**Solar panel washing hexacopter: product brief**

**Who and why**
- Cleaning contractors wash roof-mounted solar panels where no hose, lift or ladder reaches.
- They need a six-rotor aircraft that carries its own water and sprays it under pressure.

**Washing**
- 25 litres of water a flight.
- 5 litres a minute at 80 bar.
- A wetted strip at least 700 mm wide in one pass, with the nozzles 1 m above the panel.

**Flight**
- 51.8 V supply, to suit the chargers that contractors own.
- 10 minutes on one charge.
- No more than 9.2 kW drawn in a fully loaded hover.
- Peak thrust at least twice the loaded weight, for gusts between buildings.

**Size and mass**
- 36 kg ready to fly, without water.
- At most 3.3 m across the turning blades.
- Packed for the road: 1.3 m wide, 1.5 m long, 0.9 m high, in a van's load bay.

**Use**
- One person makes it ready, refills it and changes the battery without tools.
- It stands fully loaded on a 10° slope.
- Outdoors, in its own spray. Electronics and their connectors to IP65.

**Making**
- 100 a year.
- A middle-priced professional machine: cost matters, but down-time costs the customer more.
- The maker is a small metalworking and aircraft assembly shop.
- There is no budget for hardened mould tools; cheap soft tooling is acceptable.
- Assembly is by hand, on one flat table.

The designer's answer:

**What the water asks of the rotors**

Water dominates. With 25 kg aboard and a 36 kg machine I would take off at 61 kg. My parts add up to about 41 kg dry, so I size everything for 66 kg, which is 108 N a rotor in the hover.

Rotor diameter settles the power. A 900 mm disc needs about 900 W of ideal power for 108 N, or some 1.32 kW at the shaft with a realistic blade. At 3,000 rpm that is 4.2 N m. The motor gives 5 N m rated and 9 N m peak. Six of them draw about 180 A at 51.8 V, or 9.3 kW. An 800 mm rotor would need an eighth more, about 10.5 kW. Rotors of 1.02 m would fill the 3.3 m span and save power, but each arm grows by 124 mm and the folded width goes from 1.17 to 1.42 m, too wide for the van. So I take 900 mm blades on a 2,028 mm wheelbase, which leaves 114 mm between neighbouring discs.

The drive is direct: a bought outrunner on two 6001 bearings, with no gearbox to keep dry. At 4,500 rpm an 85 g blade pulls 3.6 kN if its mass centre lies 190 mm from the shaft, which I must check on the bought blade. Each blade therefore hangs on an 8 mm shoulder screw held at both ends, by a 12.7 mm hub plate below and a strap above, both of 7075.

**A frame with a hole in the middle**

The water must sit near the centre, or the trim wanders as it empties. Two side tanks would roll the aircraft if one outlet blocked. I use one tank that drops in from above, 57 mm ahead of centre. If the dry machine balances at the centre, emptying moves the mass centre by 25 × 57 / 66, about 22 mm.

That tank rules out a central hub with radial arms. A radial front arm would cross the side rail 94 mm ahead of centre, right beside the tank, where nothing stands behind its root. Instead I build a ladder: two 30 × 45 mm box rails, with a pair of deck plates in front of the tank and another pair behind it. The side arms leave the ends of the ladder, swept only 8°, and the motors still form a regular hexagon.

Between the decks only the rails, and far more softly the leg frames, join front to rear. If the front three rotors pull 240 N each and all the weight sits at the centre, each rail sees about 240 N m. At its screw holes the section modulus is about 2,250 mm³, so the stress is 107 MPa, against roughly 240 for 6061-T6. Fatigue at those holes has still to be worked out.

The decks are 1.9 mm carbon plate. Aluminium could be laser cut and would take pressed-in clinch nuts, but the four plates would then weigh 1.67 kg instead of 0.99. Where bare carbon touched the aluminium frame, the frame would corrode in the spray. So the plates have glass cloth on both faces, and their edges and holes are sealed with resin. Their nuts are stainless and bonded on, each on the side where its screw pulls it against the plate. The arm tubes are carbon, 40 × 37 mm: over 3.2 m in all they save about 0.7 kg against aluminium of the same section. Where the aluminium motor bases clamp them bare, a glass wrap must be added.

**Folding without play**

The rear side joints are worst: 240 N at 625 mm is 150 N m. If the hinge pin took that across its 16 mm knuckle, each end would see over 9 kN, and any wear would show as a drooping motor. So the pin only guides the fold. A union nut, M52 × 1.5, slides over the joint and draws two flat faces together, and faces and nut carry the bending. Even alone, the nut's thinnest ring at the thread would see only 19 MPa, and the sleeve's O-ring groove sees 41, against the same 240. A sprung pin stands 0.5 mm behind the shut nut, so it cannot come off in flight, and a thumb releases it. The nut can still turn back a third of a turn and lose its grip, so the catch must also stop it turning. A friction insert of 5 N m holds a folded arm where it is left, which is 8 N at the motor.

The tube itself sees 240 N × 521 mm where it leaves its sleeve, 74 MPa.

**Water at 80 bar**

A small diaphragm pump rarely reaches this pressure, so I buy a plunger pump. Three 10 mm plungers with a 6.5 mm stroke move 1.53 cm³ a turn; at 3,500 rpm that is 5.4 L/min before leakage. The shaft needs 1.95 N m at 80 bar before friction, and its motor is rated at 2.7. It hangs from the front deck on rubber mounts with through bolts, so it stays on if the rubber perishes.

A stainless lance runs forward to a bar with two 25° fan tips, 410 mm apart. At 1 m each fan is 443 mm wide, so together they wet 853 mm and overlap by 33. A ball swivel lets the bar be tilted 15° each way by hand. At the lowest setting the nozzles clear the ground by about 30 mm.

**Current, boards and cables**

The pack is 14 cells in series, 30 Ah and 10 kg. It drops through two flared guides behind the tank onto a socket that is also the isolator, and a slam latch holds it. Two pairs of 16 mm² leads run forward, one pair inside each rail with plus against minus, so that their magnetic fields largely cancel. Each lead carries 90 A in the hover. The distribution board, flight controller and receiver sit in a sealed box in the nose. The satellite module with the compass stands further forward still, away from the heavy leads.

One harness runs to each arm inside beam, hinge and tube, with slack in the tube for the fold. It is fed through a 100 A fuse under the distribution board. Without one, a short in an arm could blow the pack's own fuse and stop all six rotors. A short stops that rotor anyway. But an arm draws 92 A at its peak, and more as the pack's voltage sags, so the fuse's time curve in the warm box must be checked, and its size raised if a gust could blow it. The speed controller is screwed to the motor base, which takes its heat, under a gasketed housing that also carries the motor.

**Making a hundred**

No piece justifies a hard mould. Decks are bought, routed from carbon plate; the web between the rear ones is laser cut; beams and rails are sawn from box section and drilled in jigs; hinge halves and collars are turned and milled. The motor base is one extruded profile, since 600 a year use some 83 m of it. The tank is rotationally moulded and the covers vacuum formed, both on cheap tools. A one-piece forming tool cannot release the undercut recess round the nose arm, so that is a separate routed panel, cemented in. The electronics box, battery guides and tank keepers are sintered nylon, which needs no tool. The landing gear is two bent 25 mm tubes joined by crossbars.

**Order of work**

The lower decks go on a flat jig on the table, which leaves room for the battery cradle already hung under the rear one. Beams and rails are laid on them, and tapped posts are dropped through with epoxy; the screws are tightened only when every post is in, so the jig sets the frame flat. The rear upper deck follows, then the battery socket, whose leads are drawn through the rails. The electronics box is cabled while the front bay is open, and the front upper deck goes on over it. Pump, legs and lance come next, then arms and pods, covers, tank, blades and battery. In service the box's lid comes off without disturbing a lead, and the tank lifts out after four keeper screws and its hose and switch lead.

**Check against the brief**

- Water, 25 litres: met as carried, to a line moulded in the tank. The level switch leaves about half a litre unsprayed, which the buyer has yet to accept or refuse.
- 5 L/min at 80 bar: not shown. Displacement leaves 7% for leakage, and the two 0.7 mm tips pass 5 litres only at a discharge coefficient of 0.86. Both are to be tested, and the tips' bore changed to suit.
- 700 mm strip: met on geometry, 853 mm at 1 m. Below about 0.92 m a dry stripe opens in the middle. The bar also hangs under the nose rotor's disc, so the effect of downwash is to be tested.
- 51.8 V: met, 14 × 3.7 V.
- 10 minutes: to be tested. 1,554 Wh at 9.3 kW is 10 minutes to a flat pack; the load falls as the tank empties in five, and that must supply the pump and the reserve.
- 9.2 kW: missed slightly on my estimate of 9.3.
- Twice the weight in thrust: to be tested. Scaling from the hover, 9 N m gives about 230 N a rotor, 2.1 times the weight. Six rotors then ask some 550 A, which the pack's maker must confirm.
- 36 kg: missed, at about 40.7. The fittings are the first place to look.
- 3.3 m across the blades: met, 2.93 m.
- Packed size: met, about 1.17 × 1.32 × 0.77 m with the spray bar at its longest. Its clip-on wheels aren't in the model yet, and may raise it by 120 mm at most.
- No tools: met for arms, caps and battery. One person: met for those, but not yet at the van. There 41 kg would need two to lift, so four clip-on wheels, a 2.5 m ramp and a hand winch must be designed and come with the machine. He lifts one end at a time, some 20 kg, to clip the wheels under the feet. Up to a sill 0.6 m high the winch then pulls 41 × 9.8 × 0.6 / 2.5, about 96 N. The ramp leans 14°; with the wheels 268 mm fore and aft of centre and the mass centre below 690 mm, the machine tips only beyond 21°.
- 10° slope: met. The feet stand 266 mm either side of centre and the mass centre lies below 570 mm, so it tips sideways beyond 25°.
- IP65: to be tested on box, pods, battery socket, pump driver and level switch. The covers are only fairings.
- One flat table: met, the feet stand within 0.57 × 0.74 m.
- Price and down-time: not costed. Parts, labour and repair hours have to be worked out before release.

Two other weak spots remain, and must go. There is one battery. The tank also holds more than its line, and an operator who fills it to the necks uses up most of the motors' remaining rated torque.

None of what comes next is in the model that follows, and all three hold up its release:

1. Replace the battery by two of half the size on separate sockets, so that either can land the machine alone. That has to be tested under full load, and adds mass.
2. Lower the tank's head until it brims at 25 litres. Up to the tops of the rails the tank already holds about 22.5, which leaves 2.5 for the head, or 26 mm over its plan. The sloping shoulders that carry the fillers rise 59 mm. So the fillers need another place, and the tank's shape and volume have to be worked out anew.
3. Trim the fittings by 0.7 kg, plus what the second socket adds, until the dry mass is 40 kg: the hover then draws 9.3 × (65/66)^1.5 = 9.1 kW on my estimate, to be measured in flight. I ask the buyer whether he can take the last 4 kg.

design.py (build123d, millimetres) builds the pieces and their assembly, and ends with product, the parts list, where each made piece names the folder of its shop programs. Its other words: bodies: what moves as one, the first standing still; joins: how the copies of a body hold; joints: a tree, each at 0 in the pose drawn; stops: copies that meet at the end of a range; followers: pushed along until they touch; springs: their two ends; cables: drawn only; order: each copy with the way it comes from, and how far; show: about six seconds of the product at work; yearly: how many are made in a year; spec: the ratings, loads, sizes and flows of such a product; drives: what moves each axis; tools: tool points with their payload; balances: it walks, flies, swims or balances; tolerances: datums, sizes and fits that matter, by piece. Part 1 of 5:

FILE: design.py
"""Solar panel washing hexacopter: ladder frame, six folding arms, drop-in tank, plunger pump and spray bar."""
import functools
import math

from build123d import *


X, Y, Z = Vector(1, 0, 0), Vector(0, 1, 0), Vector(0, 0, 1)
UPWARD = (Align.CENTER, Align.CENTER, Align.MIN)
DOWNWARD = (Align.CENTER, Align.CENTER, Align.MAX)
SIDES = (1, -1)


def facing(point, way):
    """A place whose z points along way: the mouth of a hole, or the seat of a screw's head."""
    return Plane(origin=point, z_dir=way).location


def heading(angle):
    return Vector(math.cos(math.radians(angle)), math.sin(math.radians(angle)), 0)


def both_sides(half):
    return [*half, *[(-x, y) for x, y in reversed(half)]]


# ---------------------------------------------------------------- standard parts
PITCH = {3: 0.5, 4: 0.7, 5: 0.8, 6: 1.0}
CLEAR = {3: 3.4, 4: 4.5, 5: 5.5, 6: 6.6}
CAP_HEAD = {3: (5.5, 2.5), 4: (7, 3), 5: (8.5, 4), 6: (10, 5)}  # ISO 4762: head, key
BUTTON_HEAD = {3: (5.7, 1.65, 2), 4: (7.6, 2.2, 2.5), 5: (9.5, 2.75, 3)}  # ISO 7380: head, height, key
RIVET_D, RIVET_HOLE, RIVET_HEAD = 3.2, 3.3, 6.5  # countersunk blind rivet
RIVET_NUT_HOLE, RIVET_NUT_HEAD, RIVET_NUT_LENGTH = 7, 8.6, 10  # countersunk M5 rivet nut, as set
BOND_NUT = {4: (5.4, 12, 3), 5: (6.4, 12, 3)}  # round nuts bonded to the carbon decks: shank, body, height
INSERT = {3: (4, 4), 4: (5, 6)}  # heat-set inserts: hole, length
PORT_CORD, PORT_RECESS = 1.5, (3.6, 1.2)  # O-ring under a screwed fitting, squeezed by a fifth; its recess: over the thread, depth
LOCK_NUT = {3: (5.5, 2.4, 4), 4: (7, 3.2, 5), 5: (8, 4.7, 6.2)}  # ISO 10511: flats, hexagon, overall
PLAIN_NUT = {6: (10, 5.2), 12: (18, 10.8)}  # ISO 4032: flats, height
MOTOR_BEARING = (12, 28, 8, 17.1)  # 6001: bore, outside, width, inner ring
PUMP_BEARING = (15, 32, 9, 20.4)  # 6002
BEARING_PRESS = 0.01
STRIP_WALL, STRIP_LIP, TIE = 1.5, (2, 0.8), (3.6, 1.1)  # edge strip: back, lip width and thickness; cable tie: width, thickness

# ---------------------------------------------------------------- ladder frame
ARM_Z = 570
BEAM, BOX_WALL = 45, 1.5
# The box sections are laid on the lower decks; tapped posts go through them with epoxy, and are screwed tight only when all are in, on a flat jig
SPACER_D, SPACER_HOLE, SPACER_THREAD = 8, 8.4, 14
POST_SCREW_HOLE, FREE_SCREW_HOLE = 5.3, 5.8  # the first places a post; the second meets a thread that is already fast
DECK_T = 1.9
LOW_Z, HIGH_Z = ARM_Z - BEAM / 2, ARM_Z + BEAM / 2
UNDER_Z, TOP_Z = LOW_Z - DECK_T, HIGH_Z + DECK_T
DECK_CORNER = 6
DECK_EDGE, DECK_OPENING = 0.3, 100  # chamfer on both faces, round the outline and round each opening whose rim is longer than this
FRONT_DECK = [(73, -470), (158, -431), (180, -412), (180, -197)]
REAR_DECK = [(180, 82), (180, 345), (190, 382), (184, 446), (64, 474)]
RAIL_X, RAIL_W, RAIL_END = 162, 30, 378
RAIL_WINDOW_Y, RAIL_WINDOW = 262, (104, 33, 7)  # cable windows: length, height, corner
LEG_TOP_Y, SOCKET_BOLT = 262, 22
RAIL_BOLT_YS, RAIL_NUT_Y = (-360, 360), 125  # between its windows a rail has rivet nuts and no post, so that lugs and plugs can be drawn through it
SOCKET_BOLT_YS = [s * LEG_TOP_Y + t * SOCKET_BOLT for s in (-1, 1) for t in (-1, 1)]
LONG_BEAM, SHORT_BEAM = 225, 110
BEAM_BOLT_XS = {LONG_BEAM: (-140, -210), SHORT_BEAM: (-60, -100)}
BEAM_BOLT_Y = 15
WEB_Y, WEB_LENGTH, WEB_WINDOW, WEB_WINDOWS, WEB_PITCH = 264, 280, (50, 27, 8), 4, 66  # the web under the battery's socket
WEB_TAB, WEB_TAB_XS, WEB_PLAY = (16, 1.6), (-125, -80, 80, 125), 0.15
AERIAL_X, AERIAL_D, AERIAL_LENGTH, AERIAL_STUD, AERIAL_HOLE = -52, 9, 95, 6, 8.7

# ---------------------------------------------------------------- arms: x runs outward from the beam's end
WHEELBASE, SWEEP = 2028, 8
END_REACH, FRONT_REACH, REAR_REACH = 531, 584, 651
SIDE_FOLD, END_FOLD = 98, 90
# bearing of the motor, heading of the arm, reach, beam, fold, way of the fold, bearing of the blades
ARMS = [(-90, -90, END_REACH, SHORT_BEAM, END_FOLD, 1, 70),
        (-30, -SWEEP, FRONT_REACH, LONG_BEAM, SIDE_FOLD, 1, 165),
        (30, SWEEP, REAR_REACH, SHORT_BEAM, SIDE_FOLD, -1, 5),
        (90, 90, END_REACH, SHORT_BEAM, END_FOLD, 1, 47),
        (150, 180 - SWEEP, REAR_REACH, SHORT_BEAM, SIDE_FOLD, 1, 150),
        (210, 180 + SWEEP, FRONT_REACH, LONG_BEAM, SIDE_FOLD, -1, 168)]
BOND_GAP = 0.15  # epoxy all round the plug in its beam, and the tube in its sleeve
PLUG, PLUG_D, PLUG_LENGTH, PLUG_BORE, PLUG_BORE_X = BEAM - 2 * (BOX_WALL + BOND_GAP), 57, 42, 29, 8
ROOT_SCREW_XS = (-13, -31)
PLUG_POCKET_D, PLUG_POCKET_PITCH, PLUG_POCKET_DEPTH = 8, 30, 40  # a lightening hole in each corner
LOCK_D, LOCK_PITCH, LOCK_XS = 52, 1.5, (2.5, 12)  # M52 x 1.5 on the root
LAND_D, LAND_END = 49.4, 50  # the land ends in a 45 degree shoulder, by which the collar draws the sleeve home
PIVOT_X, PIVOT_Y = 26, 13  # the knuckle lies under the collar
KNUCKLE_R, KNUCKLE_H, KNUCKLE_FILLET, KNUCKLE_ROOM, KNUCKLE_PLAY = 8.5, 16, 3.5, 12.5, 0.2
FORK_DEPTH, FORK_Y, FORK_CORNER = 11, -1, 3.5
PIN_D, PIN_HEAD_D, BUSH_D, BUSH_FLOOR, PIN_PRESS = 6, 13, 12, 2, 0.03  # the friction insert and its seats
EAR_FLAT_D, EAR_FLAT_Z = 20, 15.5  # flats on which the drills start and the press bears
WAY_D, WAY_Y, WAY_EDGE = 18, -7, 1  # cable way beside the knuckle, with chamfered mouths
SLEEVE_D, SLEEVE_END, NECK_D, NECK_XS, SLEEVE_BORE, SLEEVE_BORE_X = 46, 130, 43, (60, 76), 36, 46
DRAG_RING, DRAG_GROOVE = (42, 2.5), (53.5, 3.15, 42.2)  # an O-ring brakes the collar: bore, cord; its groove: start, width, root
CATCH_X, CATCH_D, CATCH_LENGTH, CATCH_PIN, CATCH_OUT, CATCH_STROKE = 65, 8, 13, 5, 4.5, 3.5  # a sprung pin stands behind the shut collar
TUBE_D, TUBE_WALL, TUBE_START, TUBE_PAST = 40, 1.5, 80, 30
RIVET_XS, RIVET_SINK = (89, 121), 0.3
COLLAR_D, COLLAR_XS, COLLAR_NOSE_D, COLLAR_NOSE, COLLAR_PLAY, COLLAR_TRAVEL = 59, (2, 62), 52, 9, 0.2, 42
COLLAR_RELIEF_XS = (14, 16.5)
FLUTES, FLUTE_R, FLUTE_DEPTH, FLUTE_START = 12, 7, 0.8, 20  # grip for the hand
EDGE = 0.5  # lead-in chamfers

# ---------------------------------------------------------------- pods: origin on the tube's axis under the motor
POD_XS, POD_W, POD_CORNER = (-92, 46), 64, 8
CLAMP_D, CLAMP_START, PLATFORM_ZS, CLAMP_NECK = 48, -48, (21, 25), 30
LUG_W, LUG_Z, LUG_XS, SLIT = 18, -43, (-30, 28), 2.5
CLAMP_SCREW_XS, CLAMP_SCREW_Z = (-18, 16), -33
TUBE_SCREW_X, TUBE_PIN_HOLE, LAMP_SCREW_X = -4, 3.2, 38
RISER_D, TUBE_DRAIN_X, TUBE_DRAIN_D = 25, 20, 4  # the harness's way up to the controller; the tube drains through the clamp's slit
HOUSING_TOP, HOUSING_WALL, HOUSING_ROOF, HUMP_END, HUMP_TOP = 52, 2, 3, -58, 56
HOUSING_SCREWS = [(x, s * 27.5) for x in (-76, 30) for s in SIDES]
HOUSING_BOSS_R, POCKET_CORNER, HOUSING_THREAD = 4.5, 3.5, 8
HOUSING_GASKET, HOUSING_PAD = (3.5, 1), (6, 0.8)  # gasket: width, thickness; a pad round each screw bears on the base and leaves it a fifth of squeeze
ESC_XS, ESC_W, ESC_T, ESC_SCREWS, ESC_SEAT = (-85, 38), 45, 8, [(-55, 18.5), (26, -18.5)], 4  # the speed controller
PHASE_PLUG, PHASE_PLUG_X, PLUG_DEPTH = (18, 18, 6), -32, 6  # the motor's plug: length, width, height; its tail
PHASE_AT, PHASE_SLOT = (-36, 16.5), (8, 14)  # the slot in the roof, which passes that plug: width, centres of its ends
PHASE_LEAD_D, PHASE_PITCH, PHASE_LOOP_X = 3.5, 5.5, 11
HARNESS_X, LAMP_LEAD_AT = 9, (17, 6)  # the harness's socket and the lamp's lead, under the controller
RETAINER, RETAINER_T, RETAINER_SCREW_X, RETAINER_FOOT_D, RETAINER_MOUTH = (12, 20, 3), 2, 8.5, 6, 6.5
RETAINER_TAIL, RETAINER_TIE_DROP = (5, 7), 4.2  # the tail's size and its distance from the harness; the tie's from the bridge
MOTOR_SCREW_R = 22
MOTOR_D, MOTOR_ZS, BELL_BOSS_Z, MOTOR_VENTS, BELL_VENTS = 104, (59, 93), 96, 8, 14
STATOR_D, STATOR_ZS, STATOR_SLOTS, END_TURNS = 96, (65, 85), 36, 3.5
MOTOR_BEARING_ZS = (58, 79)
HUB_T, STRAP_T, HUB_SCREW_R, HUB_D, HUB_END_R, HUB_PILOT = 12.7, 2.28, 15, 42, 13, 12
BLADE_PIVOT, BLADE_EYE, BLADE_ROOT_T, BLADE_ROOT_W, BLADE_WASHER_T, BLADE_FOLD = 36, 8, 7, 26, 1, 120
SHOULDER, SHOULDER_THREAD, SHOULDER_NECK = 16, 11, (4.4, 2.5)  # ISO 7379, with the undercut below its shoulder
SHOULDER_SEAT, STRAP_EYE, BELL_THREAD = 4, BLADE_EYE + 0.03, 8  # the shoulder is let into the hub, and leaves 0.7 over the strap for a wave washer
PIVOT_POSITION = 0.02  # the zone for each seat in the hub and each eye in the strap, so that any strap goes on any hub
HUB_TOP = BELL_BOSS_Z + HUB_T
BLADE_Z = HUB_TOP + BLADE_WASHER_T + BLADE_ROOT_T / 2
STRAP_Z = HUB_TOP + 2 * BLADE_WASHER_T + BLADE_ROOT_T
PROP_D = 900
# distance from the pivot, chord, pitch angle, thickness, rise
BLADE_ROWS = [(24, 22, 0, 5.5, 0), (65, 42, 9, 6.5, 0), (105, 68, 20, 6.5, 0), (150, 76, 19, 6, 0), (230, 63, 14, 5, -1),
              (320, 46, 11, 4, -2), (385, 32, 9, 3, -3), (PROP_D / 2 - BLADE_PIVOT, 20, 8, 2, -4)]
LAMP_D, LAMP_LENGTH, LAMP_FLUTES, LAMP_TAB_W = 48, 22, 16, 24

# ---------------------------------------------------------------- covers: plan at the skirt, and heights at ROOF_XS for each y
SKIRT_Z, TRIM_Z, COVER_WALL, COVER_DRAFT, COVER_CORNER, COVER_EDGE = 545, TOP_Z + 1.5, 1.85, 3, 10, 6
ROOF_XS = (0, 80, 140, 180, 250)
FRONT_PLAN = [(72, -482), (166, -439), (230, -428), (232, -362), (180, -270), (178, -198)]
FRONT_ROOF = [(-490, (623, 620, 612, 607, 602)), (-430, (637, 633, 622, 613, 604)), (-360, (648, 645, 633, 620, 605)),
              (-280, (655, 652, 642, 627, 602)), (-190, (655, 653, 645, 631, 602))]
REAR_PLAN = [(190, 272), (236, 383), (227, 449), (72, 482)]
REAR_ROOF = [(262, (655, 652, 640, 622, 598)), (350, (655, 652, 642, 626, 601)), (420, (643, 640, 631, 621, 604)),
             (490, (622, 620, 614, 610, 603))]
CROWN_Z = 652
NOSE_RECESS, NOSE_FLANK, NOSE_CORNER = (116, 61), 3, 4  # the recess round the nose arm: width, height above the skirt's edge
NOSE_PANEL_T, NOSE_LAP, NOSE_NOTCH_W = 5, 7, 52  # its brow would lock the cover on its tool, so it is a panel cemented behind a window
BONNET, BONNET_AT, BONNET_SLOPE = [(43, -210), (113, -117), (113, 0)], (0, -296, 660), 8  # the sunk panel in the front roof, which drains over the nose: its plan on a sloping plane above it
BONNET_DEPTH, BONNET_CORNER, BONNET_FLANK = 3, 28, 45
NOTCH_W, FRONT_SKIRT_X, FRONT_SKIRT_Y, REAR_SKIRT_X, REAR_SKIRT_Y = 48, 168, -415, 182, 300
BLOCK, BLOCK_LENGTH, SIDE_BLOCK_LENGTH, BLOCK_FOOT, BLOCK_THREAD, BLOCK_WALL_X = 16, 24, 42, 6, 9, 110
GASKET, COVER_WASHER, WASHER_SQUEEZE = (310, 5, 2), (9, 4.2, 1), 0.15

# ---------------------------------------------------------------- tank: rows of x, half length, z before rounding
TANK_Y, TANK_ROUND, LEDGE_BLEND, NECK_BLEND, LIP_ROUND, TANK_WALL = -57, 22, 3, 1.5, 4.5, 3
TANK_HEAD = [(163, 100, HIGH_Z + TANK_ROUND), (140, 114, HIGH_Z + TANK_ROUND), (166, 96, 668), (140, 112, 655), (84, 58, 727)]
TANK_BELLY = [(122, 95, 640), (100, 110, 640), (113, 90, 300), (92, 105, 300), (62, 62, 247)]
SHOULDER_SLOPE = math.degrees(math.atan2(TANK_HEAD[4][2] - TANK_HEAD[2][2], TANK_HEAD[2][0] - TANK_HEAD[4][0]))
TANK_GROOVE_X, TANK_GROOVE_ZS, TANK_GROOVE_R, TANK_LAND = 122, (LOW_Z - 20, LOW_Z + 2), 5, 40  # a groove under each rail, parted by a land, takes a forked keeper
KEEPER_LENGTH, KEEPER_T, KEEPER_WALL, KEEPER_PLAY, KEEPER_SCREW_Y, KEEPER_SLIDE = 120, 6, 3.5, 0.3, 35, 4
KEEPER_FORK = TANK_LAND + 1
KEEPER_ROOM = 1.8  # under the keeper's noses, more than the moulding scatters from shoulder to groove, so that the tank always rests on the rails
FILL_LINE_Z, FILL_LINE_R, FILL_LINE_DEPTH = 621, 6, 1.5  # a sunk line on each side of the translucent tank marks 25 litres
FILLER_D, FILLER_H, FILLER_MOUTH, TANK_PITCH, NECK_PLAY = 100, 20, 80, 5, 1.5  # a coarse thread, with play for the scatter of the moulding
OUTLET_D, OUTLET_H, OUTLET_MOUTH = 56, 20, 38
TANK_FLOOR = TANK_BELLY[4][2] - TANK_ROUND
SEAL_T, SEAL_SQUEEZE = 4, 1.2  # closed-cell foam, which follows the moulded lip
CAP_GAP, CAP_RELIEF, CAP_THREAD_Z = 2, 1.5 * TANK_PITCH, 5
CAP_D, CAP_TOP, CAP_EDGE, VENT_D = 112, 4, 2, 1.5
CAP_FLUTES, OUTLET_CAP_FLUTES, CAP_FLUTE_R, CAP_FLUTE_DEPTH = 24, 14, 5, 2  # grip for a wet hand
OUTLET_CAP_D, OUTLET_CAP_TOP = 68, 6
STRAINER_X, STRAINER_THREAD, STRAINER_STUD, LEVEL_X, LEVEL_THREAD, LEVEL_STUD = -7, 12, 19, 11, 6, 14  # bulkhead fittings
STRAINER_H, LEVEL_H = 31, 55  # the strainer ends below the tank's floor; the switch trips 24 above it, with half a litre left
PORTS, PORT_WASHER_T, PORT_SQUEEZE = [(STRAINER_X, STRAINER_THREAD + 0.3), (LEVEL_X, LEVEL_THREAD + 0.3)], 1.5, 0.3
BUFFER, BUFFER_Y = (2 * RAIL_X - RAIL_W - 2, 22, BEAM), 129.5  # foam walls that close the bays against spray; they lie 1.5 into the tank, and carry none of it

# ---------------------------------------------------------------- landing gear
LEG_D, LEG_WALL, LEG_BEND = 25, 1.5, 50
FOOT_X, FOOT_Y, FOOT_D, FOOT_YS = 266, 372, 34, (232, 304)
KNEE_Z, ARCH_Z, ARCH_Y, ARCH_FOOT_Y = 430, 120, 130, 205
FOOT_Z = FOOT_D / 2
SOCKET_FLANGE, SOCKET_BOSS, SOCKET_CORNER, SOCKET_DEPTH, SOCKET_CROSS, TUBE_PLAY = (30, 62, 8), 31, 9, 42, 28, 0.2
LEG_TOP_Z = UNDER_Z - SOCKET_FLANGE[2]
YOKE_Z, YOKE_H, YOKE_W, YOKE_XS, YOKE_TANG, YOKE_CORNER, YOKE_SEAT, YOKE_BOLT_X = 243, 26, 32, (-9, 20, 54), 26, 8, 22, 40
BAR_D, BAR_WALL, BAR_BEND, BAR_Z = 20, 1.5, 60, 220


def on_leg(z, y=None):
    """The point at height z on the centre line of the +x frame's rear leg, or at y in that frame's plane."""
    f = (KNEE_Z - z) / (KNEE_Z - FOOT_Z)
    return Vector(RAIL_X + f * (FOOT_X - RAIL_X), LEG_TOP_Y + f * (FOOT_Y - LEG_TOP_Y) if y is None else y, z)


LEG_REAR = [Vector(RAIL_X, LEG_TOP_Y, LEG_TOP_Z), on_leg(KNEE_Z), on_leg(FOOT_Z), on_leg(FOOT_Z, ARCH_FOOT_Y), on_leg(ARCH_Z, ARCH_Y)]
LEG_PATH = [*LEG_REAR, *[Vector(p.X, -p.Y, p.Z) for p in reversed(LEG_REAR)]]
YOKE_AT, BAR_Y = on_leg(YOKE_Z), on_leg(YOKE_Z).Y
LEG_UP = (on_leg(KNEE_Z) - on_leg(FOOT_Z)).normalized()
BAR_IN = Vector(-LEG_UP.Z, 0, LEG_UP.X).normalized()
BAR_HALF = [YOKE_AT + BAR_IN * YOKE_SEAT, YOKE_AT + BAR_IN * ((BAR_Z - YOKE_Z) / BAR_IN.Z)]
BAR_PATH = [*BAR_HALF, *[Vector(-p.X, p.Y, p.Z) for p in reversed(BAR_HALF)]]
RADAR, RADAR_AT, RADAR_CLAMP_X, RANGER_X, RANGER_FOOT, RANGER_TIE_X = (68, 22, 68), (-92, -374, 228), -82, 78, (8, 40), 16
LEAD_D, LEAD_SPREAD, LEAD_BESIDE_LEG, LEG_TIE_ZS, BAR_TIE_XS = 3, 2.9, heading(-20) * 17.5, (395, 320), (-42, 38)  # sensor leads and their ties

# ---------------------------------------------------------------- pump: origin under its flange
PUMP_Y, PUMP_Z, PUMP_D, PUMP_H, PUMP_NECK_D = -275, 365, 100, 132, 72
PUMP_FLANGE, PUMP_SCREWS = (126, 84, 8), [(s * 56, t * 35) for s in SIDES for t in SIDES]
HEAD_ZS, INLET_Z, OUTLET_Z, OUTLET_X, INLET_X = (-104, -60), -73, -88, 77, -49
PLUNGER_D, PLUNGER_R, STROKE, PLUNGER_LENGTH, PLUNGER_COLLAR = 10, 17, 6.5, 58, 8  # the plunger stands through its water seal over the whole stroke
PLUNGER_CROWN = 15  # the radius of its hardened end, on which the wobble plate bears
WOBBLE = math.degrees(math.atan(STROKE / 2 / PLUNGER_R))
WOBBLE_Z, GUIDE_Z, PUMP_BEARING_ZS = -12, -46, (9, 92)
GAUGE_AT, GAUGE_D, BYPASS_AT, DRAIN_AT = (-25, -56, -118), 45, (45, -22), (33, -40, -90)
BRACKET_T, BRACKET_R, BRACKET_W, BRACKET_X, BRACKET_FOOT_X, BRACKET_TOP_X = 3.04, 4, 84, 68, 40, 106
BRACKET_WINDOW, BRACKET_WINDOW_Z = (52, 96, 12), 452
# Each mount is two rubber halves on a sleeve, with the bracket between them: a through bolt keeps it captive, and the rubber is only pressed
MOUNT_X, MOUNT_Y, MOUNT_D, MOUNT_H, MOUNT_NECK = 94, 30, 18, 10.5, (12, 1.4)
MOUNT_SLEEVE, MOUNT_WASHER = (9, 5.3, 23), (20, 5.3, 1.5)

# ---------------------------------------------------------------- lance and spray bar
LANCE_Z, LANCE_D, LANCE_WALL, LANCE_YS = 128, 14, 1.5, (-622, 350)  # ISO 8434-1 fittings: 14 S on the lance, 10 L on the branches
SWIVEL_Y, SWIVEL_D, SWIVEL_BALL, SWIVEL_STEM, AIM = -642, 27, 19, 10, 15
TEE_Y, TEE, TEE_END, TEE_SOCKET, TEE_CONE, UNION_XS, UNION_THREAD = -712, 20, 30, 7, 12.3, (18, 50), 16
BRANCH_D, BRANCH_WALL, BRANCH_BEND, NOZZLE_X, BRANCH_END_Z = 10, 1, 22, 205, 82
HOLDER_D, HOLDER_H, HOLDER_SOCKET, HOLDER_TOP_D, HOLDER_TAPER, HOLDER_WAY = 22, 38, 14, 15, 10, 6
HOLDER_RELIEF, HOLDER_FLATS, NOZZLE_H = (17, 3.15, 14.4), 20, 46  # the thread's relief: from the top, width, root
TIP_THREAD, TIP_PITCH, TIP_BORE, TIP_DEPTH, TIP_MOUTH_D, TIP_KEY = 16, 1, 10, 11, 11, (3.2, 2.5)  # the tip's keys lie in a slot along the bar: width, depth
TIP_FLANGE, TIP_SEAL, TIP_SEAL_Z, TIP_PLAY, STEM_STUD = (14.4, 3), (7, PORT_CORD), 6.5, 0.1, 9
SADDLE_W, SADDLE_T, SADDLE_WING, SADDLE_HUMP, SADDLE_GAP, SADDLE_BOLT_X = 54, 16, 5.5, (22, 17), 0.5, 19
GRIP_W, GRIP_H, GRIP_BOLT_X, WELL = 38, 17, 14.5, (10.5, 13.5)  # crossbar clamps
POST_D, POST_STUD, POST_RELIEF, POST_THREAD = 14, 9.5, (4.6, 2), 9
POST_LENGTH = BAR_Z - GRIP_H - LANCE_Z - SADDLE_HUMP[1]
HOSE_D, HOSE_BORE, SUCTION_D, SUCTION_BORE, CLIP_WIRE = 14, 7, 14, 9, 1.5

# ---------------------------------------------------------------- battery and boards
BATTERY, BATTERY_CORNER, BATTERY_Y, BATTERY_Z, BATTERY_ROOM = (190, 125, 265), 10, 162, 400, 3
GUIDE_PLAY, GUIDE_WALL, GUIDE_ZS, GUIDE_FLARE, GUIDE_FLANGE = 0.5, 2, (490, 606), 4, 3
GUIDE_SCREW, GUIDE_START = (109, 46), 70
SOCKET_Y, SOCKET, SOCKET_LEAD_IN, SOCKET_RIDGE, PEDESTAL_Z, SOCKET_HOLE = 250, (80, 32, 22), 3, 2, 26, (68, 20, 6)
SOCKET_SCREW_X, SOCKET_EAR = 57, (22, 4)
SOCKET_BUSH, SOCKET_SLEEVE, SOCKET_WASHER_D = (15, 2), (8, 1), 18  # the socket floats 1.5 each way on two soft bushes, and follows the pack; each: barrel, thickness of the flange
SOCKET_SQUEEZE = 0.8
HOOD_ZS, HOOD_WALL, HOOD_PLAY, HOOD_LEAD_IN = (7, 28), 4, 0.25, 1.5  # the pack's hood over the socket: rim and ceiling above the deck
SOCKET_SEAL_Z, SOCKET_CORD, SOCKET_GROOVE = 13, 2.5, (3.3, 1.75)  # a radial seal, squeezed by a fifth; it still lies in the hood if the pack stands 4 high
CONTACT_XS, CONTACT, DATA_Y, DATA_CONTACT, CONTACT_FOOT = (26, 11), (11, 8, 42), 4, (3, 2, 38), 10  # plus and minus on each side; a contact's foot, pin and height
CRADLE_T, CRADLE_R, CRADLE_W, CRADLE_TOP_X, CRADLE_BOLT = 1.9, 3, 100, 126, (116, 32)
CRADLE_WINDOWS, CRADLE_WINDOW_Z = ((60, 90, 12), (140, 60, 12)), 472
LATCH_X, LATCH_BODY, LATCH_BASE, LATCH_SCREW = 103, (54, 24, 22), 3, (20, 17.5)
LATCH_BOLT, LATCH_REACH, LATCH_STROKE, LATCH_KNOB_XS, LATCH_PLAY = (39, 16, 16), 18, 12, (9, 15), 0.5
LATCH_RAMP = (8, 2)  # under the bolt's tip: length, rise; with the play it catches a pack that stands up to 2.5 high
BAY, BAY_Y, BAY_ZS, BAY_WALL = (206, 142, 5), -291, (557, 617), DECK_T  # the sealed box for the electronics
BAY_RIM, BAY_GROOVE, BAY_EAR, LID_T, VENT, FOAM = (6, 4), (1.2, 3.4, 2), (9, 8), DECK_T, (19, 6), 3  # rim and ear: width, height; groove: from the inside, width, depth
BAY_FOOT_D, BAY_FEET = 11, [(s * 92, BAY_Y + t * 62) for s in SIDES for t in SIDES]
BAY_EARS = [(s * x, BAY_Y + t * y) for x, y in ((BAY[0] / 2 + 6.5, 42), (50, BAY[1] / 2 + 6.5)) for s in SIDES for t in SIDES]
BOARD, BOARD_Y, BOARD_Z, BOARD_CORNER, BOARD_BOSS_D = (140, 104, 2), -275, 566, 4, 8.5
BOARD_HOLES = [(s * x, y) for x, y in ((63, -45), (28, 46)) for s in SIDES]
# sockets on the board: x, y of the pins and the way that the lead leaves; six arms in their order, then the pump
BOARD_SOCKETS = [(0, -38, -90), (38, -38, -90), (56, -4, 0), (-56, -29, 180), (-56, -4, 180), (-38, -38, -90), (56, -29, 0)]
TERMINAL_YS = (39, 21)  # plus and minus, on each side
BOARD_TERMINALS = [(s * 42, y, 90 - 90 * s) for s in SIDES for y in TERMINAL_YS]
HEADER_Y, AUX_AT = 43, (-34, -11)
FUSES_AT, FUSE_PEG = [(s * 36.5, -22) for s in SIDES], 2.4  # the pump's and the power module's
ARM_FUSE, ARM_FUSES_AT = (7.5, 11, 4), [(x, y) for x in (-18, 0, 18) for y in (-12, 8)]  # one for each arm, under the board: width, length, height
SOCKET_PITCH, SOCKET_PIN, SIGNAL_PIN, TERMINAL_PITCH, TERMINAL_PIN = 7.2, 2.7, (3.65, 2), 2.54, 1.5  # XT60I pins, and the 5 x 5 pins of an M6 terminal
TERMINAL, TERMINAL_ROWS = 13, 5
PLUG_SIZE, LUG_LENGTH, LUG_Z_UP = (34, 16, 8.5), 34, 8
CONTROLLER, CONTROLLER_PAD = (46, 56, 16), 3
SIGNAL_PLUG, SIGNAL_DEPTH, CONTROLLER_PORTS = (7, 7, 4), 4, [(s * 14, y) for s in SIDES for y in (-21, -7, 7, 21)]
THROTTLE_PLUG, RADAR_PLUG, SUPPLY_PLUG = (7, 12.5, 4), (7, 6, 6), (7, 10, 5.5)  # nine ways; the two plugs with 12 V go into no other port
PORT_PLUGS = [SIGNAL_PLUG] * 3 + [THROTTLE_PLUG, RADAR_PLUG] + [SIGNAL_PLUG] * 2 + [SUPPLY_PLUG]
REAR_HATCH, REAR_HATCH_Y, FRONT_WINDOW = (240, 56, 12), 338, (140, 100, 20)
FRONT_HATCH = [(218, 154, 10), (114, 166, 5), (280, 112, 10)]  # it passes the box's rim and ears, and lets a hand down to the grommets at each side
GROMMET_HOLE, SMALL_GROMMET_HOLE, PAIR_GROMMET_HOLE = 20, 9, 16  # a plug or lug passes through the bare hole
GROMMET_LIP, SMALL_GROMMET_LIP = 2, 1.5
GROMMETS, AERIAL_ENTRY, SATELLITE_ENTRY_Z = [(130, BOARD_Y + BOARD_SOCKETS[6][1]), (-128, -335)], (62, 566), 603.5
HARNESS_D, BATTERY_LEAD_D, PUMP_LEAD_D, THROTTLE_LEAD_D = 8, 8.5, 6, 4
POWER_MODULE, RECEIVER, MODULE_Z = (22, 56, 14), (22, 50, 12), 601
SATELLITE, SATELLITE_FOOT, SATELLITE_Y = (50, 14), (22, 12), -445  # far from the heavy leads, for the compass's sake

# ---------------------------------------------------------------- places that pieces share
ARM_AT = [Location(heading(b) * (WHEELBASE / 2) - heading(h) * reach + Z * ARM_Z, (0, 0, h)) for b, h, reach, *_ in ARMS]
HINGE_AT = [at * Rot(0 if arm[5] > 0 else 180, 0, 0) for at, arm in zip(ARM_AT, ARMS)]
POD_AT = [at * Pos(arm[2], 0, 0) for at, arm in zip(ARM_AT, ARMS)]
ROTOR_AT = [Location(at.position, (0, 0, arm[6])) for at, arm in zip(POD_AT, ARMS)]
BLADE_AT = [at * Rot(0, 0, a) * Pos(BLADE_PIVOT, 0, 0) for at in ROTOR_AT for a in (0, 180)]
BEAM_BOLTS = [tuple((at * Pos(x, s * BEAM_BOLT_Y, 0)).position)[:2] for at, arm in zip(ARM_AT, ARMS) for x in BEAM_BOLT_XS[arm[3]] for s in SIDES]
FRAME_BOLTS = BEAM_BOLTS + [(s * RAIL_X, y) for s in SIDES for y in RAIL_BOLT_YS]
SOCKET_BOLTS = [(s * RAIL_X, y) for s in SIDES for y in SOCKET_BOLT_YS]
RAIL_NUTS = [(s * RAIL_X, RAIL_NUT_Y) for s in SIDES]
SOCKET_SCREWS = [(s * SOCKET_SCREW_X, SOCKET_Y) for s in SIDES]
MOUNTS = [(s * MOUNT_X, PUMP_Y + t * MOUNT_Y) for s in SIDES for t in SIDES]
CRADLE_BOLTS = [(s * CRADLE_BOLT[0], BATTERY_Y + t * CRADLE_BOLT[1]) for s in SIDES for t in SIDES]
BOARD_POSTS = [(x, BOARD_Y + y) for x, y in BOARD_HOLES]
GUIDE_SCREWS = [(s * GUIDE_SCREW[0], BATTERY_Y + t * GUIDE_SCREW[1]) for s in SIDES for t in SIDES]
LATCH_SCREWS = [(LATCH_X + LATCH_SCREW[0], BATTERY_Y + t * LATCH_SCREW[1]) for t in SIDES]
KEEPER_YS = [TANK_Y + t * KEEPER_SCREW_Y for t in SIDES]
ROOT_SCREWS = [facing((x, s * BEAM / 2, 0), Y * s) for s in SIDES for x in ROOT_SCREW_XS]
TOP_ROOT_SCREWS = [Pos(x, 0, BEAM / 2) for x in ROOT_SCREW_XS]  # on the long beams
SLEEVE_RIVETS = [facing((x, s * (SLEEVE_D / 2 - RIVET_SINK), 0), Y * s) for s in SIDES for x in RIVET_XS]
TUBE_SCREWS = [facing((TUBE_SCREW_X, s * CLAMP_D / 2, 0), Y * s) for s in SIDES]
LAMP_SCREWS = [facing((LAMP_SCREW_X, s * CLAMP_D / 2, 0), Y * s) for s in SIDES]
CLAMP_SCREWS = [facing((x, -LUG_W / 2, CLAMP_SCREW_Z), -Y) for x in CLAMP_SCREW_XS]
BASE_SCREWS = [facing((x, y, PLATFORM_ZS[0]), -Z) for x, y in HOUSING_SCREWS]
MOTOR_SCREWS = [facing(heading(a) * MOTOR_SCREW_R + Z * (HOUSING_TOP - HOUSING_ROOF), -Z) for a in (45, 135, 225, 315)]
HUB_SCREWS = [tuple(heading(a) * HUB_SCREW_R)[:2] for a in (45, 135, 225, 315)]
HALF_TURNS = [Rot(0, 0, 0), Rot(0, 0, 180)]
REAR_YOKES = [Plane((s * YOKE_AT.X, BAR_Y, YOKE_Z), (s * BAR_IN.X, 0, BAR_IN.Z), (s * LEG_UP.X, LEG_UP.Y, LEG_UP.Z)).location for s in SIDES]
YOKES = [turn * at for turn in HALF_TURNS for at in REAR_YOKES]
SOCKETS = [Pos(s * RAIL_X, t * LEG_TOP_Y, UNDER_Z) for t in SIDES for s in SIDES]
SOCKET_CROSS_Z = -SOCKET_FLANGE[2] - SOCKET_CROSS
FILLERS = [Pos(s * (TANK_HEAD[2][0] + TANK_HEAD[4][0]) / 2, 0, (TANK_HEAD[2][2] + TANK_HEAD[4][2]) / 2) * Rot(0, s * SHOULDER_SLOPE, 0) * Pos(0, 0, TANK_ROUND) for s in SIDES]
OUTLET = Pos(0, 0, TANK_FLOOR) * Rot(180, 0, 0)
TANK_AT, PUMP_AT, BOARD_AT = Pos(0, TANK_Y, 0), Pos(0, PUMP_Y, PUMP_Z), Pos(0, BOARD_Y, BOARD_Z)
LANCE_AT = Pos(0, 0, LANCE_Z)


def block_at(a, b, share, deck_z):
    """A cover block on a deck, its face against the inside of the wall that runs from a to b, anticlockwise."""
    a, b = Vector(a), Vector(b)
    out, z = (b - a).normalized().cross(Z), deck_z + BLOCK / 2
    inset = COVER_WALL + (z - SKIRT_Z) * math.tan(math.radians(COVER_DRAFT))
    return Plane(a + (b - a) * share - out * inset + Z * z, out, Z).location


def block_pair(plan, wall, share, deck_z):
    rim = both_sides(plan)
    return [block_at(rim[wall], rim[wall + 1], share, deck_z), block_at(rim[-wall - 2], rim[-wall - 1], 1 - share, deck_z)]


# A key reaches every cover screw with the tank in place.
FRONT_BLOCKS = block_pair(FRONT_PLAN, 0, 0.3, LOW_Z) + block_pair(FRONT_PLAN, 4, 0.7, TOP_Z)
REAR_BLOCKS = block_pair(REAR_PLAN, 2, 0.75, LOW_Z) + block_pair(REAR_PLAN, -1, (1 + BLOCK_WALL_X / REAR_PLAN[0][0]) / 2, TOP_Z)
BLOCK_FACE = Rot(0, 90 - COVER_DRAFT, 0)
COVER_SCREW = BLOCK_FACE * Pos(0, 0, COVER_WALL)
NOSE_PANEL_AT = Pos(0, FRONT_PLAN[0][1] + COVER_WALL, SKIRT_Z) * Rot(90 - COVER_DRAFT, 0, 0)


# ================================================================ features
def section(*points, plane=Plane.XZ):
    """A closed outline: (radius, z) to revolve about Z, or (x, radius) to revolve about X."""
    with BuildSketch(plane) as outline:
        with BuildLine():
            Polyline(*points, close=True)
        make_face()
    return outline.sketch


def drill(places, d, depth):
    """Holes that run into the piece from each place."""
    with Locations(*places):
        Cylinder(d / 2, depth, align=DOWNWARD, mode=Mode.SUBTRACT)


def tap_blind(places, d, depth):
    """Blind threads, with the core hole three pitches deeper."""
    drill(places, d, depth)
    drill(places, d - PITCH[d], depth + 3 * PITCH[d])


def lead_in(places, d, size=EDGE):
    """Chamfers at the mouths of holes."""
    with Locations(*places):
        Cone(d / 2, d / 2 + size, size, align=DOWNWARD, mode=Mode.SUBTRACT)


def port(place, thread, depth):
    """A tapped port with a recess for its O-ring."""
    drill([place], thread + PORT_RECESS[0], PORT_RECESS[1])
    drill([place], thread, depth)


def rod(place, d, length, mode=Mode.ADD):
    with Locations(place):
        Cylinder(d / 2, length, align=UPWARD, mode=mode)


def hexagon(place, flats, length, mode=Mode.ADD):
    with BuildSketch(Plane(place)) as outline:
        RegularPolygon(flats / 2, 6, major_radius=False)
    extrude(outline.sketch, length, mode=mode)


def block(xs, ys, zs, mode=Mode.ADD):
    with Locations((sum(xs) / 2, sum(ys) / 2, sum(zs) / 2)):
        Box(abs(xs[1] - xs[0]), abs(ys[1] - ys[0]), abs(zs[1] - zs[0]), mode=mode)


def ring(d, bore, height):
    with BuildPart() as part:
        with BuildSketch():
            Circle(d / 2)
            Circle(bore / 2, mode=Mode.SUBTRACT)
        extrude(amount=height)
    return part.part


def o_ring(bore, cord):
    with BuildPart() as seal:
        Torus((bore + cord) / 2, cord / 2)
    return seal.part


def rounded(size, more=0, at=Pos()):
    """A rectangle (width, length, corner), grown all round."""
    width, length, corner = size
    with BuildSketch(Plane(at)) as outline:
        RectangleRounded(width + 2 * more, length + 2 * more, corner + more)
    return outline.sketch


def opening(d, pitch, at):
    """A round hole, or with a pitch an oval one."""
    with BuildSketch(Plane(at)) as outline:
        SlotCenterToCenter(pitch, d) if pitch else Circle(d / 2)
    return outline.sketch


def gasket(size, start):
    """A square foam frame that begins so far outside a rounded rectangle."""
    with BuildPart() as frame:
        extrude(rounded(size, start + FOAM), FOAM)
        extrude(rounded(size, start), FOAM, mode=Mode.SUBTRACT)
    return frame.part


def along(path, d, bore):
    """A tube along a centre line."""
    with BuildPart() as tube:
        with BuildSketch(Plane(path @ 0, z_dir=path % 0)):
            Circle(d / 2)
            Circle(bore / 2, mode=Mode.SUBTRACT)
        sweep(path=path)
    return tube.part


def bent_line(corners, radii):
    """Straights and arcs through corners, with one radius or one for each bend."""
    with BuildLine() as line:
        at = corners[0]
        for a, b, c, radius in zip(corners, corners[1:], corners[2:], radii if isinstance(radii, list) else [radii] * len(corners)):
            way_in, way_out = (b - a).normalized(), (c - b).normalized()
            back = radius * math.tan(math.radians(way_in.get_angle(way_out)) / 2)
            Line(at, b - way_in * back)
            at = b + way_out * back
            TangentArc(b - way_in * back, at, tangent=way_in)
        Line(at, corners[-1])
    return line.wire()


# ================================================================ frame
def deck(half, z, holes, windows=()):
    """A deck plate at height z. holes: (diameter, centres); windows: (centre, (width, length, corner))."""
    mine = lambda points: [p for p in points if p[1] * half[0][1] > 0]
    posts = (POST_SCREW_HOLE if z < ARM_Z else FREE_SCREW_HOLE, mine(FRAME_BOLTS + SOCKET_BOLTS))
    with BuildPart() as plate:
        with BuildSketch(Plane.XY.offset(z)) as outline:
            Polygon(*both_sides(half), align=None)
            fillet(outline.vertices(), DECK_CORNER)
            for d, centres in (posts, *holes):
                with Locations(*centres):
                    Circle(d / 2, mode=Mode.SUBTRACT)
            for centre, size in windows:
                with Locations(centre):
                    RectangleRounded(*size, mode=Mode.SUBTRACT)
        extrude(amount=DECK_T)
        chamfer([edge for face in plate.faces().filter_by(Plane.XY) for rim in face.wires() if rim.length > DECK_OPENING for edge in rim.edges()], DECK_EDGE)
    return plate.part


def block_foot(length):
    return facing((BLOCK_FOOT - length, 0, -BLOCK / 2), -Z)


def block_feet(blocks, length=BLOCK_LENGTH):
    return [tuple((at * block_foot(length)).position)[:2] for at in blocks]


BATTERY_WINDOW = ((0, BATTERY_Y), (BATTERY[0] + 2 * BATTERY_ROOM, BATTERY[1] + 2 * BATTERY_ROOM, BATTERY_CORNER + BATTERY_ROOM))
WEB_SLOTS = [((x, WEB_Y), (WEB_TAB[0] + 4 * WEB_PLAY, DECK_T + 2 * WEB_PLAY, 2 * WEB_PLAY)) for x in WEB_TAB_XS]
REAR_WINDOWS = [BATTERY_WINDOW, ((0, REAR_HATCH_Y), REAR_HATCH), *WEB_SLOTS]


def make_front_lower_deck():
    """The window drains the deck, and lets air to the floor of the electronics box."""
    return deck(FRONT_DECK, UNDER_Z, [(BOND_NUT[5][0] + 0.1, MOUNTS), (CLEAR[4], block_feet(FRONT_BLOCKS[:2]) + BAY_FEET), (GROMMET_HOLE, GROMMETS)], [((0, BAY_Y), FRONT_WINDOW)])


def make_front_upper_deck():
    """It goes on, and comes off, over the cabled electronics box."""
    return deck(FRONT_DECK, HIGH_Z, [(CLEAR[4], block_feet(FRONT_BLOCKS[2:], SIDE_BLOCK_LENGTH))], [((0, BAY_Y), size) for size in FRONT_HATCH])


def make_rear_lower_deck():
    return deck(REAR_DECK, UNDER_Z, [(FREE_SCREW_HOLE, RAIL_NUTS), (CLEAR[5], CRADLE_BOLTS), (CLEAR[4], block_feet(REAR_BLOCKS[:2]))], REAR_WINDOWS)


def make_rear_upper_deck():
    return deck(REAR_DECK, HIGH_Z, [(FREE_SCREW_HOLE, RAIL_NUTS), (BOND_NUT[4][0] + 0.1, GUIDE_SCREWS + LATCH_SCREWS + SOCKET_SCREWS), (CLEAR[4], block_feet(REAR_BLOCKS[2:]))],
                [*REAR_WINDOWS, ((0, SOCKET_Y), SOCKET_HOLE)])


def make_deck_web():
    """It stands on edge between the rear decks, with tabs in both, and carries the battery socket's push to the rails."""
    with BuildPart() as web:
        with BuildSketch():
            Rectangle(WEB_LENGTH, BEAM)
            with Locations(*[(x, 0) for x in WEB_TAB_XS]):
                Rectangle(WEB_TAB[0], BEAM + 2 * WEB_TAB[1])
            with GridLocations(WEB_PITCH, 0, WEB_WINDOWS, 1):
                RectangleRounded(*WEB_WINDOW, mode=Mode.SUBTRACT)
        extrude(amount=DECK_T)
    return web.part


def make_frame_spacer():
    with BuildPart() as post:
        Cylinder(SPACER_D / 2, BEAM, align=UPWARD)
        chamfer(post.edges().filter_by(GeomType.CIRCLE), 0.3)
        drill(SPACER_TAPS, 5, SPACER_THREAD)
    return post.part


SPACER_TAPS = [Pos(0, 0, BEAM), facing((0, 0, 0), -Z)]
# the rail is turned over for the left side, so it has the keeper's holes in both flanges too
RIVET_NUT_HOLES = [facing((0, y, s * BEAM / 2), Z * s) for s in SIDES for y in (*KEEPER_YS, RAIL_NUT_Y)]
RAIL_HOLES = [Pos(0, y, BEAM / 2) for y in (*RAIL_BOLT_YS, *SOCKET_BOLT_YS)]

def make_side_rail():
    """Box section; it carries the tank, and the leads between the two bays."""
    with BuildPart() as rail:
        with BuildSketch(Plane.XZ):
            Rectangle(RAIL_W, BEAM)
            Rectangle(RAIL_W - 2 * BOX_WALL, BEAM - 2 * BOX_WALL, mode=Mode.SUBTRACT)
        extrude(amount=RAIL_END, both=True)
        with BuildSketch(Plane.YZ):
            with Locations(*[(s * RAIL_WINDOW_Y, 0) for s in SIDES]):
                RectangleRounded(*RAIL_WINDOW)
        extrude(amount=-RAIL_W, mode=Mode.SUBTRACT)
        drill(RAIL_HOLES, SPACER_HOLE, BEAM)
        drill(RIVET_NUT_HOLES, RIVET_NUT_HOLE, BOX_WALL)
        lead_in(RIVET_NUT_HOLES, RIVET_NUT_HOLE, (RIVET_NUT_HEAD - RIVET_NUT_HOLE) / 2)
    return rail.part


def beam_holes(length):
    return [Pos(x, s * BEAM_BOLT_Y, BEAM / 2) for x in BEAM_BOLT_XS[length] for s in SIDES]


AERIAL_SEAT = facing((AERIAL_X, 0, -BEAM / 2), -Z)


def root_beam(length):
    with BuildPart() as beam:
        with BuildSketch(Plane.YZ):
            Rectangle(BEAM, BEAM)
            Rectangle(BEAM - 2 * BOX_WALL, BEAM - 2 * BOX_WALL, mode=Mode.SUBTRACT)
        extrude(amount=-length)
        drill(beam_holes(length), SPACER_HOLE, BEAM)
        drill(ROOT_SCREWS[:2], CLEAR[5], BEAM)
        if length == LONG_BEAM:
            drill([AERIAL_SEAT], AERIAL_HOLE, BOX_WALL)
            drill(TOP_ROOT_SCREWS, CLEAR[5], BOX_WALL)
    return beam.part


def make_long_beam():
    return root_beam(LONG_BEAM)


def make_short_beam():
    return root_beam(SHORT_BEAM)


# ================================================================ folding joint
def knuckle_plan(slope, way):
    """A hinge half from above: its meeting face, the knuckle, and the slope that stops the fold. way: -1 root, 1 sleeve."""
    back = PIVOT_X + way * LAND_D * math.tan(math.radians(slope))
    far = PIVOT_X + way * 4 * LAND_D
    with BuildSketch() as plan:
        with BuildLine():
            Polyline((PIVOT_X, -LAND_D), (PIVOT_X, PIVOT_Y), (back, PIVOT_Y + LAND_D), (far, PIVOT_Y + LAND_D), (far, -LAND_D), close=True)
        make_face()
        with Locations((PIVOT_X, PIVOT_Y)):
            Circle(KNUCKLE_R)
        fillet([v for v in plan.vertices() if abs(math.hypot(v.X - PIVOT_X, v.Y - PIVOT_Y) - KNUCKLE_R) < 1e-3
                and (abs(v.X - PIVOT_X) < 1e-3 or way * (v.X - PIVOT_X) > 0 and v.Y > PIVOT_Y + 1)], KNUCKLE_FILLET)
    return plan.sketch


ROOT_END = PIVOT_X + KNUCKLE_R
# a side root goes in either way up, so it is tapped on all four faces
ROOT_TAPS = {fold: [facing(X * x + way * PLUG / 2, way) for way in ways for x in ROOT_SCREW_XS] for fold, ways in ((END_FOLD, (Y, -Y)), (SIDE_FOLD, (Y, -Y, Z, -Z)))}
PLUG_POCKETS = [facing((-PLUG_LENGTH, s * PLUG_POCKET_PITCH / 2, t * PLUG_POCKET_PITCH / 2), -X) for s in SIDES for t in SIDES]
PLUG_BLANK = [(-PLUG_LENGTH, PLUG_D / 2 - 1), (1 - PLUG_LENGTH, PLUG_D / 2), (-3, PLUG_D / 2), (-EDGE, LOCK_D / 2)]
LOCK_RELIEF = [(0, LOCK_D / 2), (0, LAND_D / 2), (LOCK_XS[0], LAND_D / 2), (LOCK_XS[0], LOCK_D / 2)]
NOSE_BLANK = [(LOCK_XS[1], LOCK_D / 2), (LOCK_XS[1] + (LOCK_D - LAND_D) / 2, LAND_D / 2), (ROOT_END + 1, LAND_D / 2)]
BUSH_SEAT = Pos(PIVOT_X, PIVOT_Y, KNUCKLE_H / 2)


def cable_way(way, depth):
    """The bore through a hinge half from its meeting face, which looks along way."""
    mouth = facing((PIVOT_X, WAY_Y, 0), way)
    rod(mouth, WAY_D + 2 * WAY_EDGE, KNUCKLE_R + 1, Mode.SUBTRACT)
    drill([mouth], WAY_D, depth)
    lead_in([mouth], WAY_D, WAY_EDGE)


def hinge_root(fold):
    with BuildPart() as root:
        revolve(section((-PLUG_LENGTH, 0), *PLUG_BLANK, *LOCK_RELIEF, *NOSE_BLANK, (ROOT_END + 1, 0)), Axis.X)
        extrude(knuckle_plan(fold - SIDE_FOLD / 2, -1), LOCK_D, both=True, mode=Mode.INTERSECT)
        with BuildSketch(Plane.YZ):
            Circle(LOCK_D)
            Rectangle(PLUG, PLUG, mode=Mode.SUBTRACT)
        extrude(amount=-PLUG_LENGTH, mode=Mode.SUBTRACT)
        for s in SIDES:  # room for the fork's ears
            with BuildSketch(Plane.XY.offset(s * KNUCKLE_H / 2)):
                with Locations((PIVOT_X, PIVOT_Y)):
                    Circle(KNUCKLE_ROOM)
            extrude(amount=s * LAND_D, mode=Mode.SUBTRACT)
        drill([facing((-PLUG_LENGTH, 0, 0), -X)], PLUG_BORE, PLUG_LENGTH + PLUG_BORE_X)
        drill(PLUG_POCKETS, PLUG_POCKET_D, PLUG_POCKET_DEPTH)
        cable_way(X, PIVOT_X)
        drill([BUSH_SEAT], BUSH_D - PIN_PRESS, KNUCKLE_H - BUSH_FLOOR)
        drill([BUSH_SEAT], PIN_D + 1, KNUCKLE_H)
        lead_in([BUSH_SEAT], BUSH_D - PIN_PRESS)
        drill(ROOT_TAPS[fold], 5, PLUG / 2)
    return root.part


def make_side_hinge_root():
    return hinge_root(SIDE_FOLD)


def make_end_hinge_root():
    return hinge_root(END_FOLD)


SLEEVE_START = PIVOT_X - KNUCKLE_R - 1
SLEEVE_LAND = [(SLEEVE_START, LAND_D / 2), (LAND_END, LAND_D / 2), (LAND_END + (LAND_D - SLEEVE_D) / 2, SLEEVE_D / 2)]
SLEEVE_GROOVE = [(DRAG_GROOVE[0] + x, d / 2) for x, d in ((0, SLEEVE_D), (0, DRAG_GROOVE[2]), (DRAG_GROOVE[1], DRAG_GROOVE[2]), (DRAG_GROOVE[1], SLEEVE_D))]
SLEEVE_NECK = [(NECK_XS[0] - 1.5, SLEEVE_D / 2), (NECK_XS[0], NECK_D / 2), (NECK_XS[1] - 2, NECK_D / 2), (NECK_XS[1], SLEEVE_D / 2)]
SLEEVE_MOUTH = [(SLEEVE_END - EDGE, SLEEVE_D / 2), (SLEEVE_END, SLEEVE_D / 2 - EDGE)]
SLEEVE_SOCKET = [(SLEEVE_END, TUBE_D / 2 + BOND_GAP + EDGE), (SLEEVE_END - EDGE, TUBE_D / 2 + BOND_GAP), (TUBE_START, TUBE_D / 2 + BOND_GAP), (TUBE_START, SLEEVE_BORE / 2)]
FORK_H = KNUCKLE_H + 2 * KNUCKLE_PLAY
EAR_FLATS = [facing((PIVOT_X, PIVOT_Y, s * EAR_FLAT_Z), Z * s) for s in SIDES]
CATCH_SEAT = facing((CATCH_X, NECK_D / 2, 0), Y)


def fork_slot():
    with BuildSketch(Plane.YZ.offset(PIVOT_X + FORK_DEPTH)) as slot:
        with Locations((FORK_Y + LAND_D / 2, 0)):
            RectangleRounded(LAND_D, FORK_H, FORK_CORNER)
    return slot.sketch


def make_hinge_sleeve():
    with BuildPart() as sleeve:
        revolve(section((SLEEVE_START, 0), *SLEEVE_LAND, *SLEEVE_GROOVE, *SLEEVE_NECK, *SLEEVE_MOUTH, *SLEEVE_SOCKET, (SLEEVE_BORE_X, SLEEVE_BORE / 2), (SLEEVE_BORE_X, 0)), Axis.X)
        extrude(knuckle_plan(SIDE_FOLD / 2, 1), LOCK_D, both=True, mode=Mode.INTERSECT)
        extrude(fork_slot(), LAND_D, dir=-X, mode=Mode.SUBTRACT)
        cable_way(-X, SLEEVE_BORE_X - PIVOT_X + 1)
        for flat, d in zip(EAR_FLATS, (PIN_HEAD_D, PIN_D)):
            rod(flat, EAR_FLAT_D, LAND_D, Mode.SUBTRACT)
            drill([flat], d - PIN_PRESS, EAR_FLAT_Z)
        lead_in(EAR_FLATS[:1], PIN_HEAD_D - PIN_PRESS)
        drill([CATCH_SEAT], CATCH_D - PIN_PRESS, NECK_D / 4)
        with Locations(*SLEEVE_RIVETS):
            CounterSinkHole(RIVET_HOLE / 2, RIVET_HEAD / 2, SLEEVE_D / 4, 90)
    return sleeve.part


BUSH_ZS = (BUSH_FLOOR - KNUCKLE_H / 2, (KNUCKLE_H + KNUCKLE_PLAY) / 2)


def make_hinge_bush():
    """The barrel of a friction insert, with its spring clips inside. It holds a folded arm with 5 N m, which is 8 N at the motor."""
    low, high = BUSH_ZS
    with BuildPart() as bush:
        revolve(section((PIN_D / 2, low), (BUSH_D / 2 - EDGE, low), (BUSH_D / 2, low + EDGE), (BUSH_D / 2, high), (PIN_D / 2, high)), Axis.Z)
    return bush.part


def make_hinge_pin():
    """The insert's shaft: one stroke presses its head and tail into the ears, until the barrel meets the floor of its seat."""
    end, head = EAR_FLAT_Z - EDGE, BUSH_ZS[1]
    with BuildPart() as pin:
        revolve(section((0, -end), (PIN_D / 2 - 0.6, -end), (PIN_D / 2, 1 - end), (PIN_D / 2, head), (PIN_HEAD_D / 2 - 0.3, head), (PIN_HEAD_D / 2, head + 0.3),
                        (PIN_HEAD_D / 2, end), (0, end)), Axis.Z)
    return pin.part


CATCH_FLOOR, CATCH_LIP = 1 - CATCH_LENGTH, -0.5


def make_catch_body():
    """A spring plunger, pressed into the sleeve up to its flange; its body is sold 0.05 oversize."""
    r, bore = (CATCH_D + 0.05) / 2, CATCH_PIN / 2 + 0.05
    with BuildPart() as body:
        revolve(section((0, -CATCH_LENGTH), (r - EDGE, -CATCH_LENGTH), (r, EDGE - CATCH_LENGTH), (r, 0), (r + 0.5, 0), (r + 0.5, 0.8), (bore, 0.8), (bore, CATCH_LIP),
                        (bore + 0.5, CATCH_LIP), (bore + 0.5, CATCH_FLOOR), (0, CATCH_FLOOR)), Axis.Z)
    return body.part


def make_catch_pin():
    r, tail = CATCH_PIN / 2, CATCH_FLOOR + CATCH_STROKE
    with BuildPart() as pin:
        revolve(section((0, tail), (r + 0.5, tail), (r + 0.5, CATCH_LIP), (r, CATCH_LIP), (r, CATCH_OUT - 1), (r - 1, CATCH_OUT), (0, CATCH_OUT)), Axis.Z)
    return pin.part


COLLAR_OUTSIDE = [(COLLAR_XS[0], COLLAR_D / 2 - 1), (COLLAR_XS[0] + 1, COLLAR_D / 2), (COLLAR_XS[1] - COLLAR_NOSE, COLLAR_D / 2), (COLLAR_XS[1], COLLAR_NOSE_D / 2)]
COLLAR_BORE, COLLAR_NECK = LAND_D + COLLAR_PLAY, SLEEVE_D + 2 * COLLAR_PLAY
COLLAR_INSIDE = [(COLLAR_RELIEF_XS[1], COLLAR_BORE / 2 + 0.3), (COLLAR_RELIEF_XS[1] + 1, COLLAR_BORE / 2),
                 *[(LAND_END + (LAND_D - d) / 2, d / 2) for d in (COLLAR_BORE, COLLAR_NECK)], (COLLAR_XS[1], COLLAR_NECK / 2)]
FLUTE_CIRCLE = COLLAR_D / 2 + FLUTE_R - FLUTE_DEPTH


def make_lock_collar():
    """A union nut: it screws onto the root, and its shoulder draws the sleeve's face against the root's. Faces and collar take the arm's bending, without play."""
    with BuildPart() as collar:
        revolve(section(*COLLAR_OUTSIDE, *COLLAR_INSIDE[::-1], (COLLAR_RELIEF_XS[1], LOCK_D / 2), (COLLAR_XS[0], LOCK_D / 2)), Axis.X)
        with BuildSketch(Plane.YZ.offset(FLUTE_START)):
            with PolarLocations(FLUTE_CIRCLE, FLUTES):
                Circle(FLUTE_R)
        extrude(amount=COLLAR_XS[1], mode=Mode.SUBTRACT)
    return collar.part


def tube_holes(*xs):
    return [facing((x, s * TUBE_D / 2, 0), Y * s) for x in xs for s in SIDES]


def arm_tube(reach):
    """Stock carbon tube, ordered cut to length and drilled."""
    with BuildPart() as tube:
        with BuildSketch(Plane.YZ.offset(TUBE_START)):
            Circle(TUBE_D / 2)
            Circle(TUBE_D / 2 - TUBE_WALL, mode=Mode.SUBTRACT)
        extrude(amount=reach + TUBE_PAST - TUBE_START)
        drill(tube_holes(*RIVET_XS), RIVET_HOLE, TUBE_D / 4)
        drill(tube_holes(reach + TUBE_SCREW_X), TUBE_PIN_HOLE, TUBE_D / 4)  # the tips of the pod's screws keep the motor upright
        drill([Pos(reach + HARNESS_X, 0, TUBE_D / 2)], RISER_D, TUBE_D / 4)
        drill([facing((reach + TUBE_DRAIN_X, 0, -TUBE_D / 2), -Z)], TUBE_DRAIN_D, TUBE_D / 4)
    return tube.part


def make_end_arm_tube():
    return arm_tube(END_REACH)


def make_front_arm_tube():
    return arm_tube(FRONT_REACH)
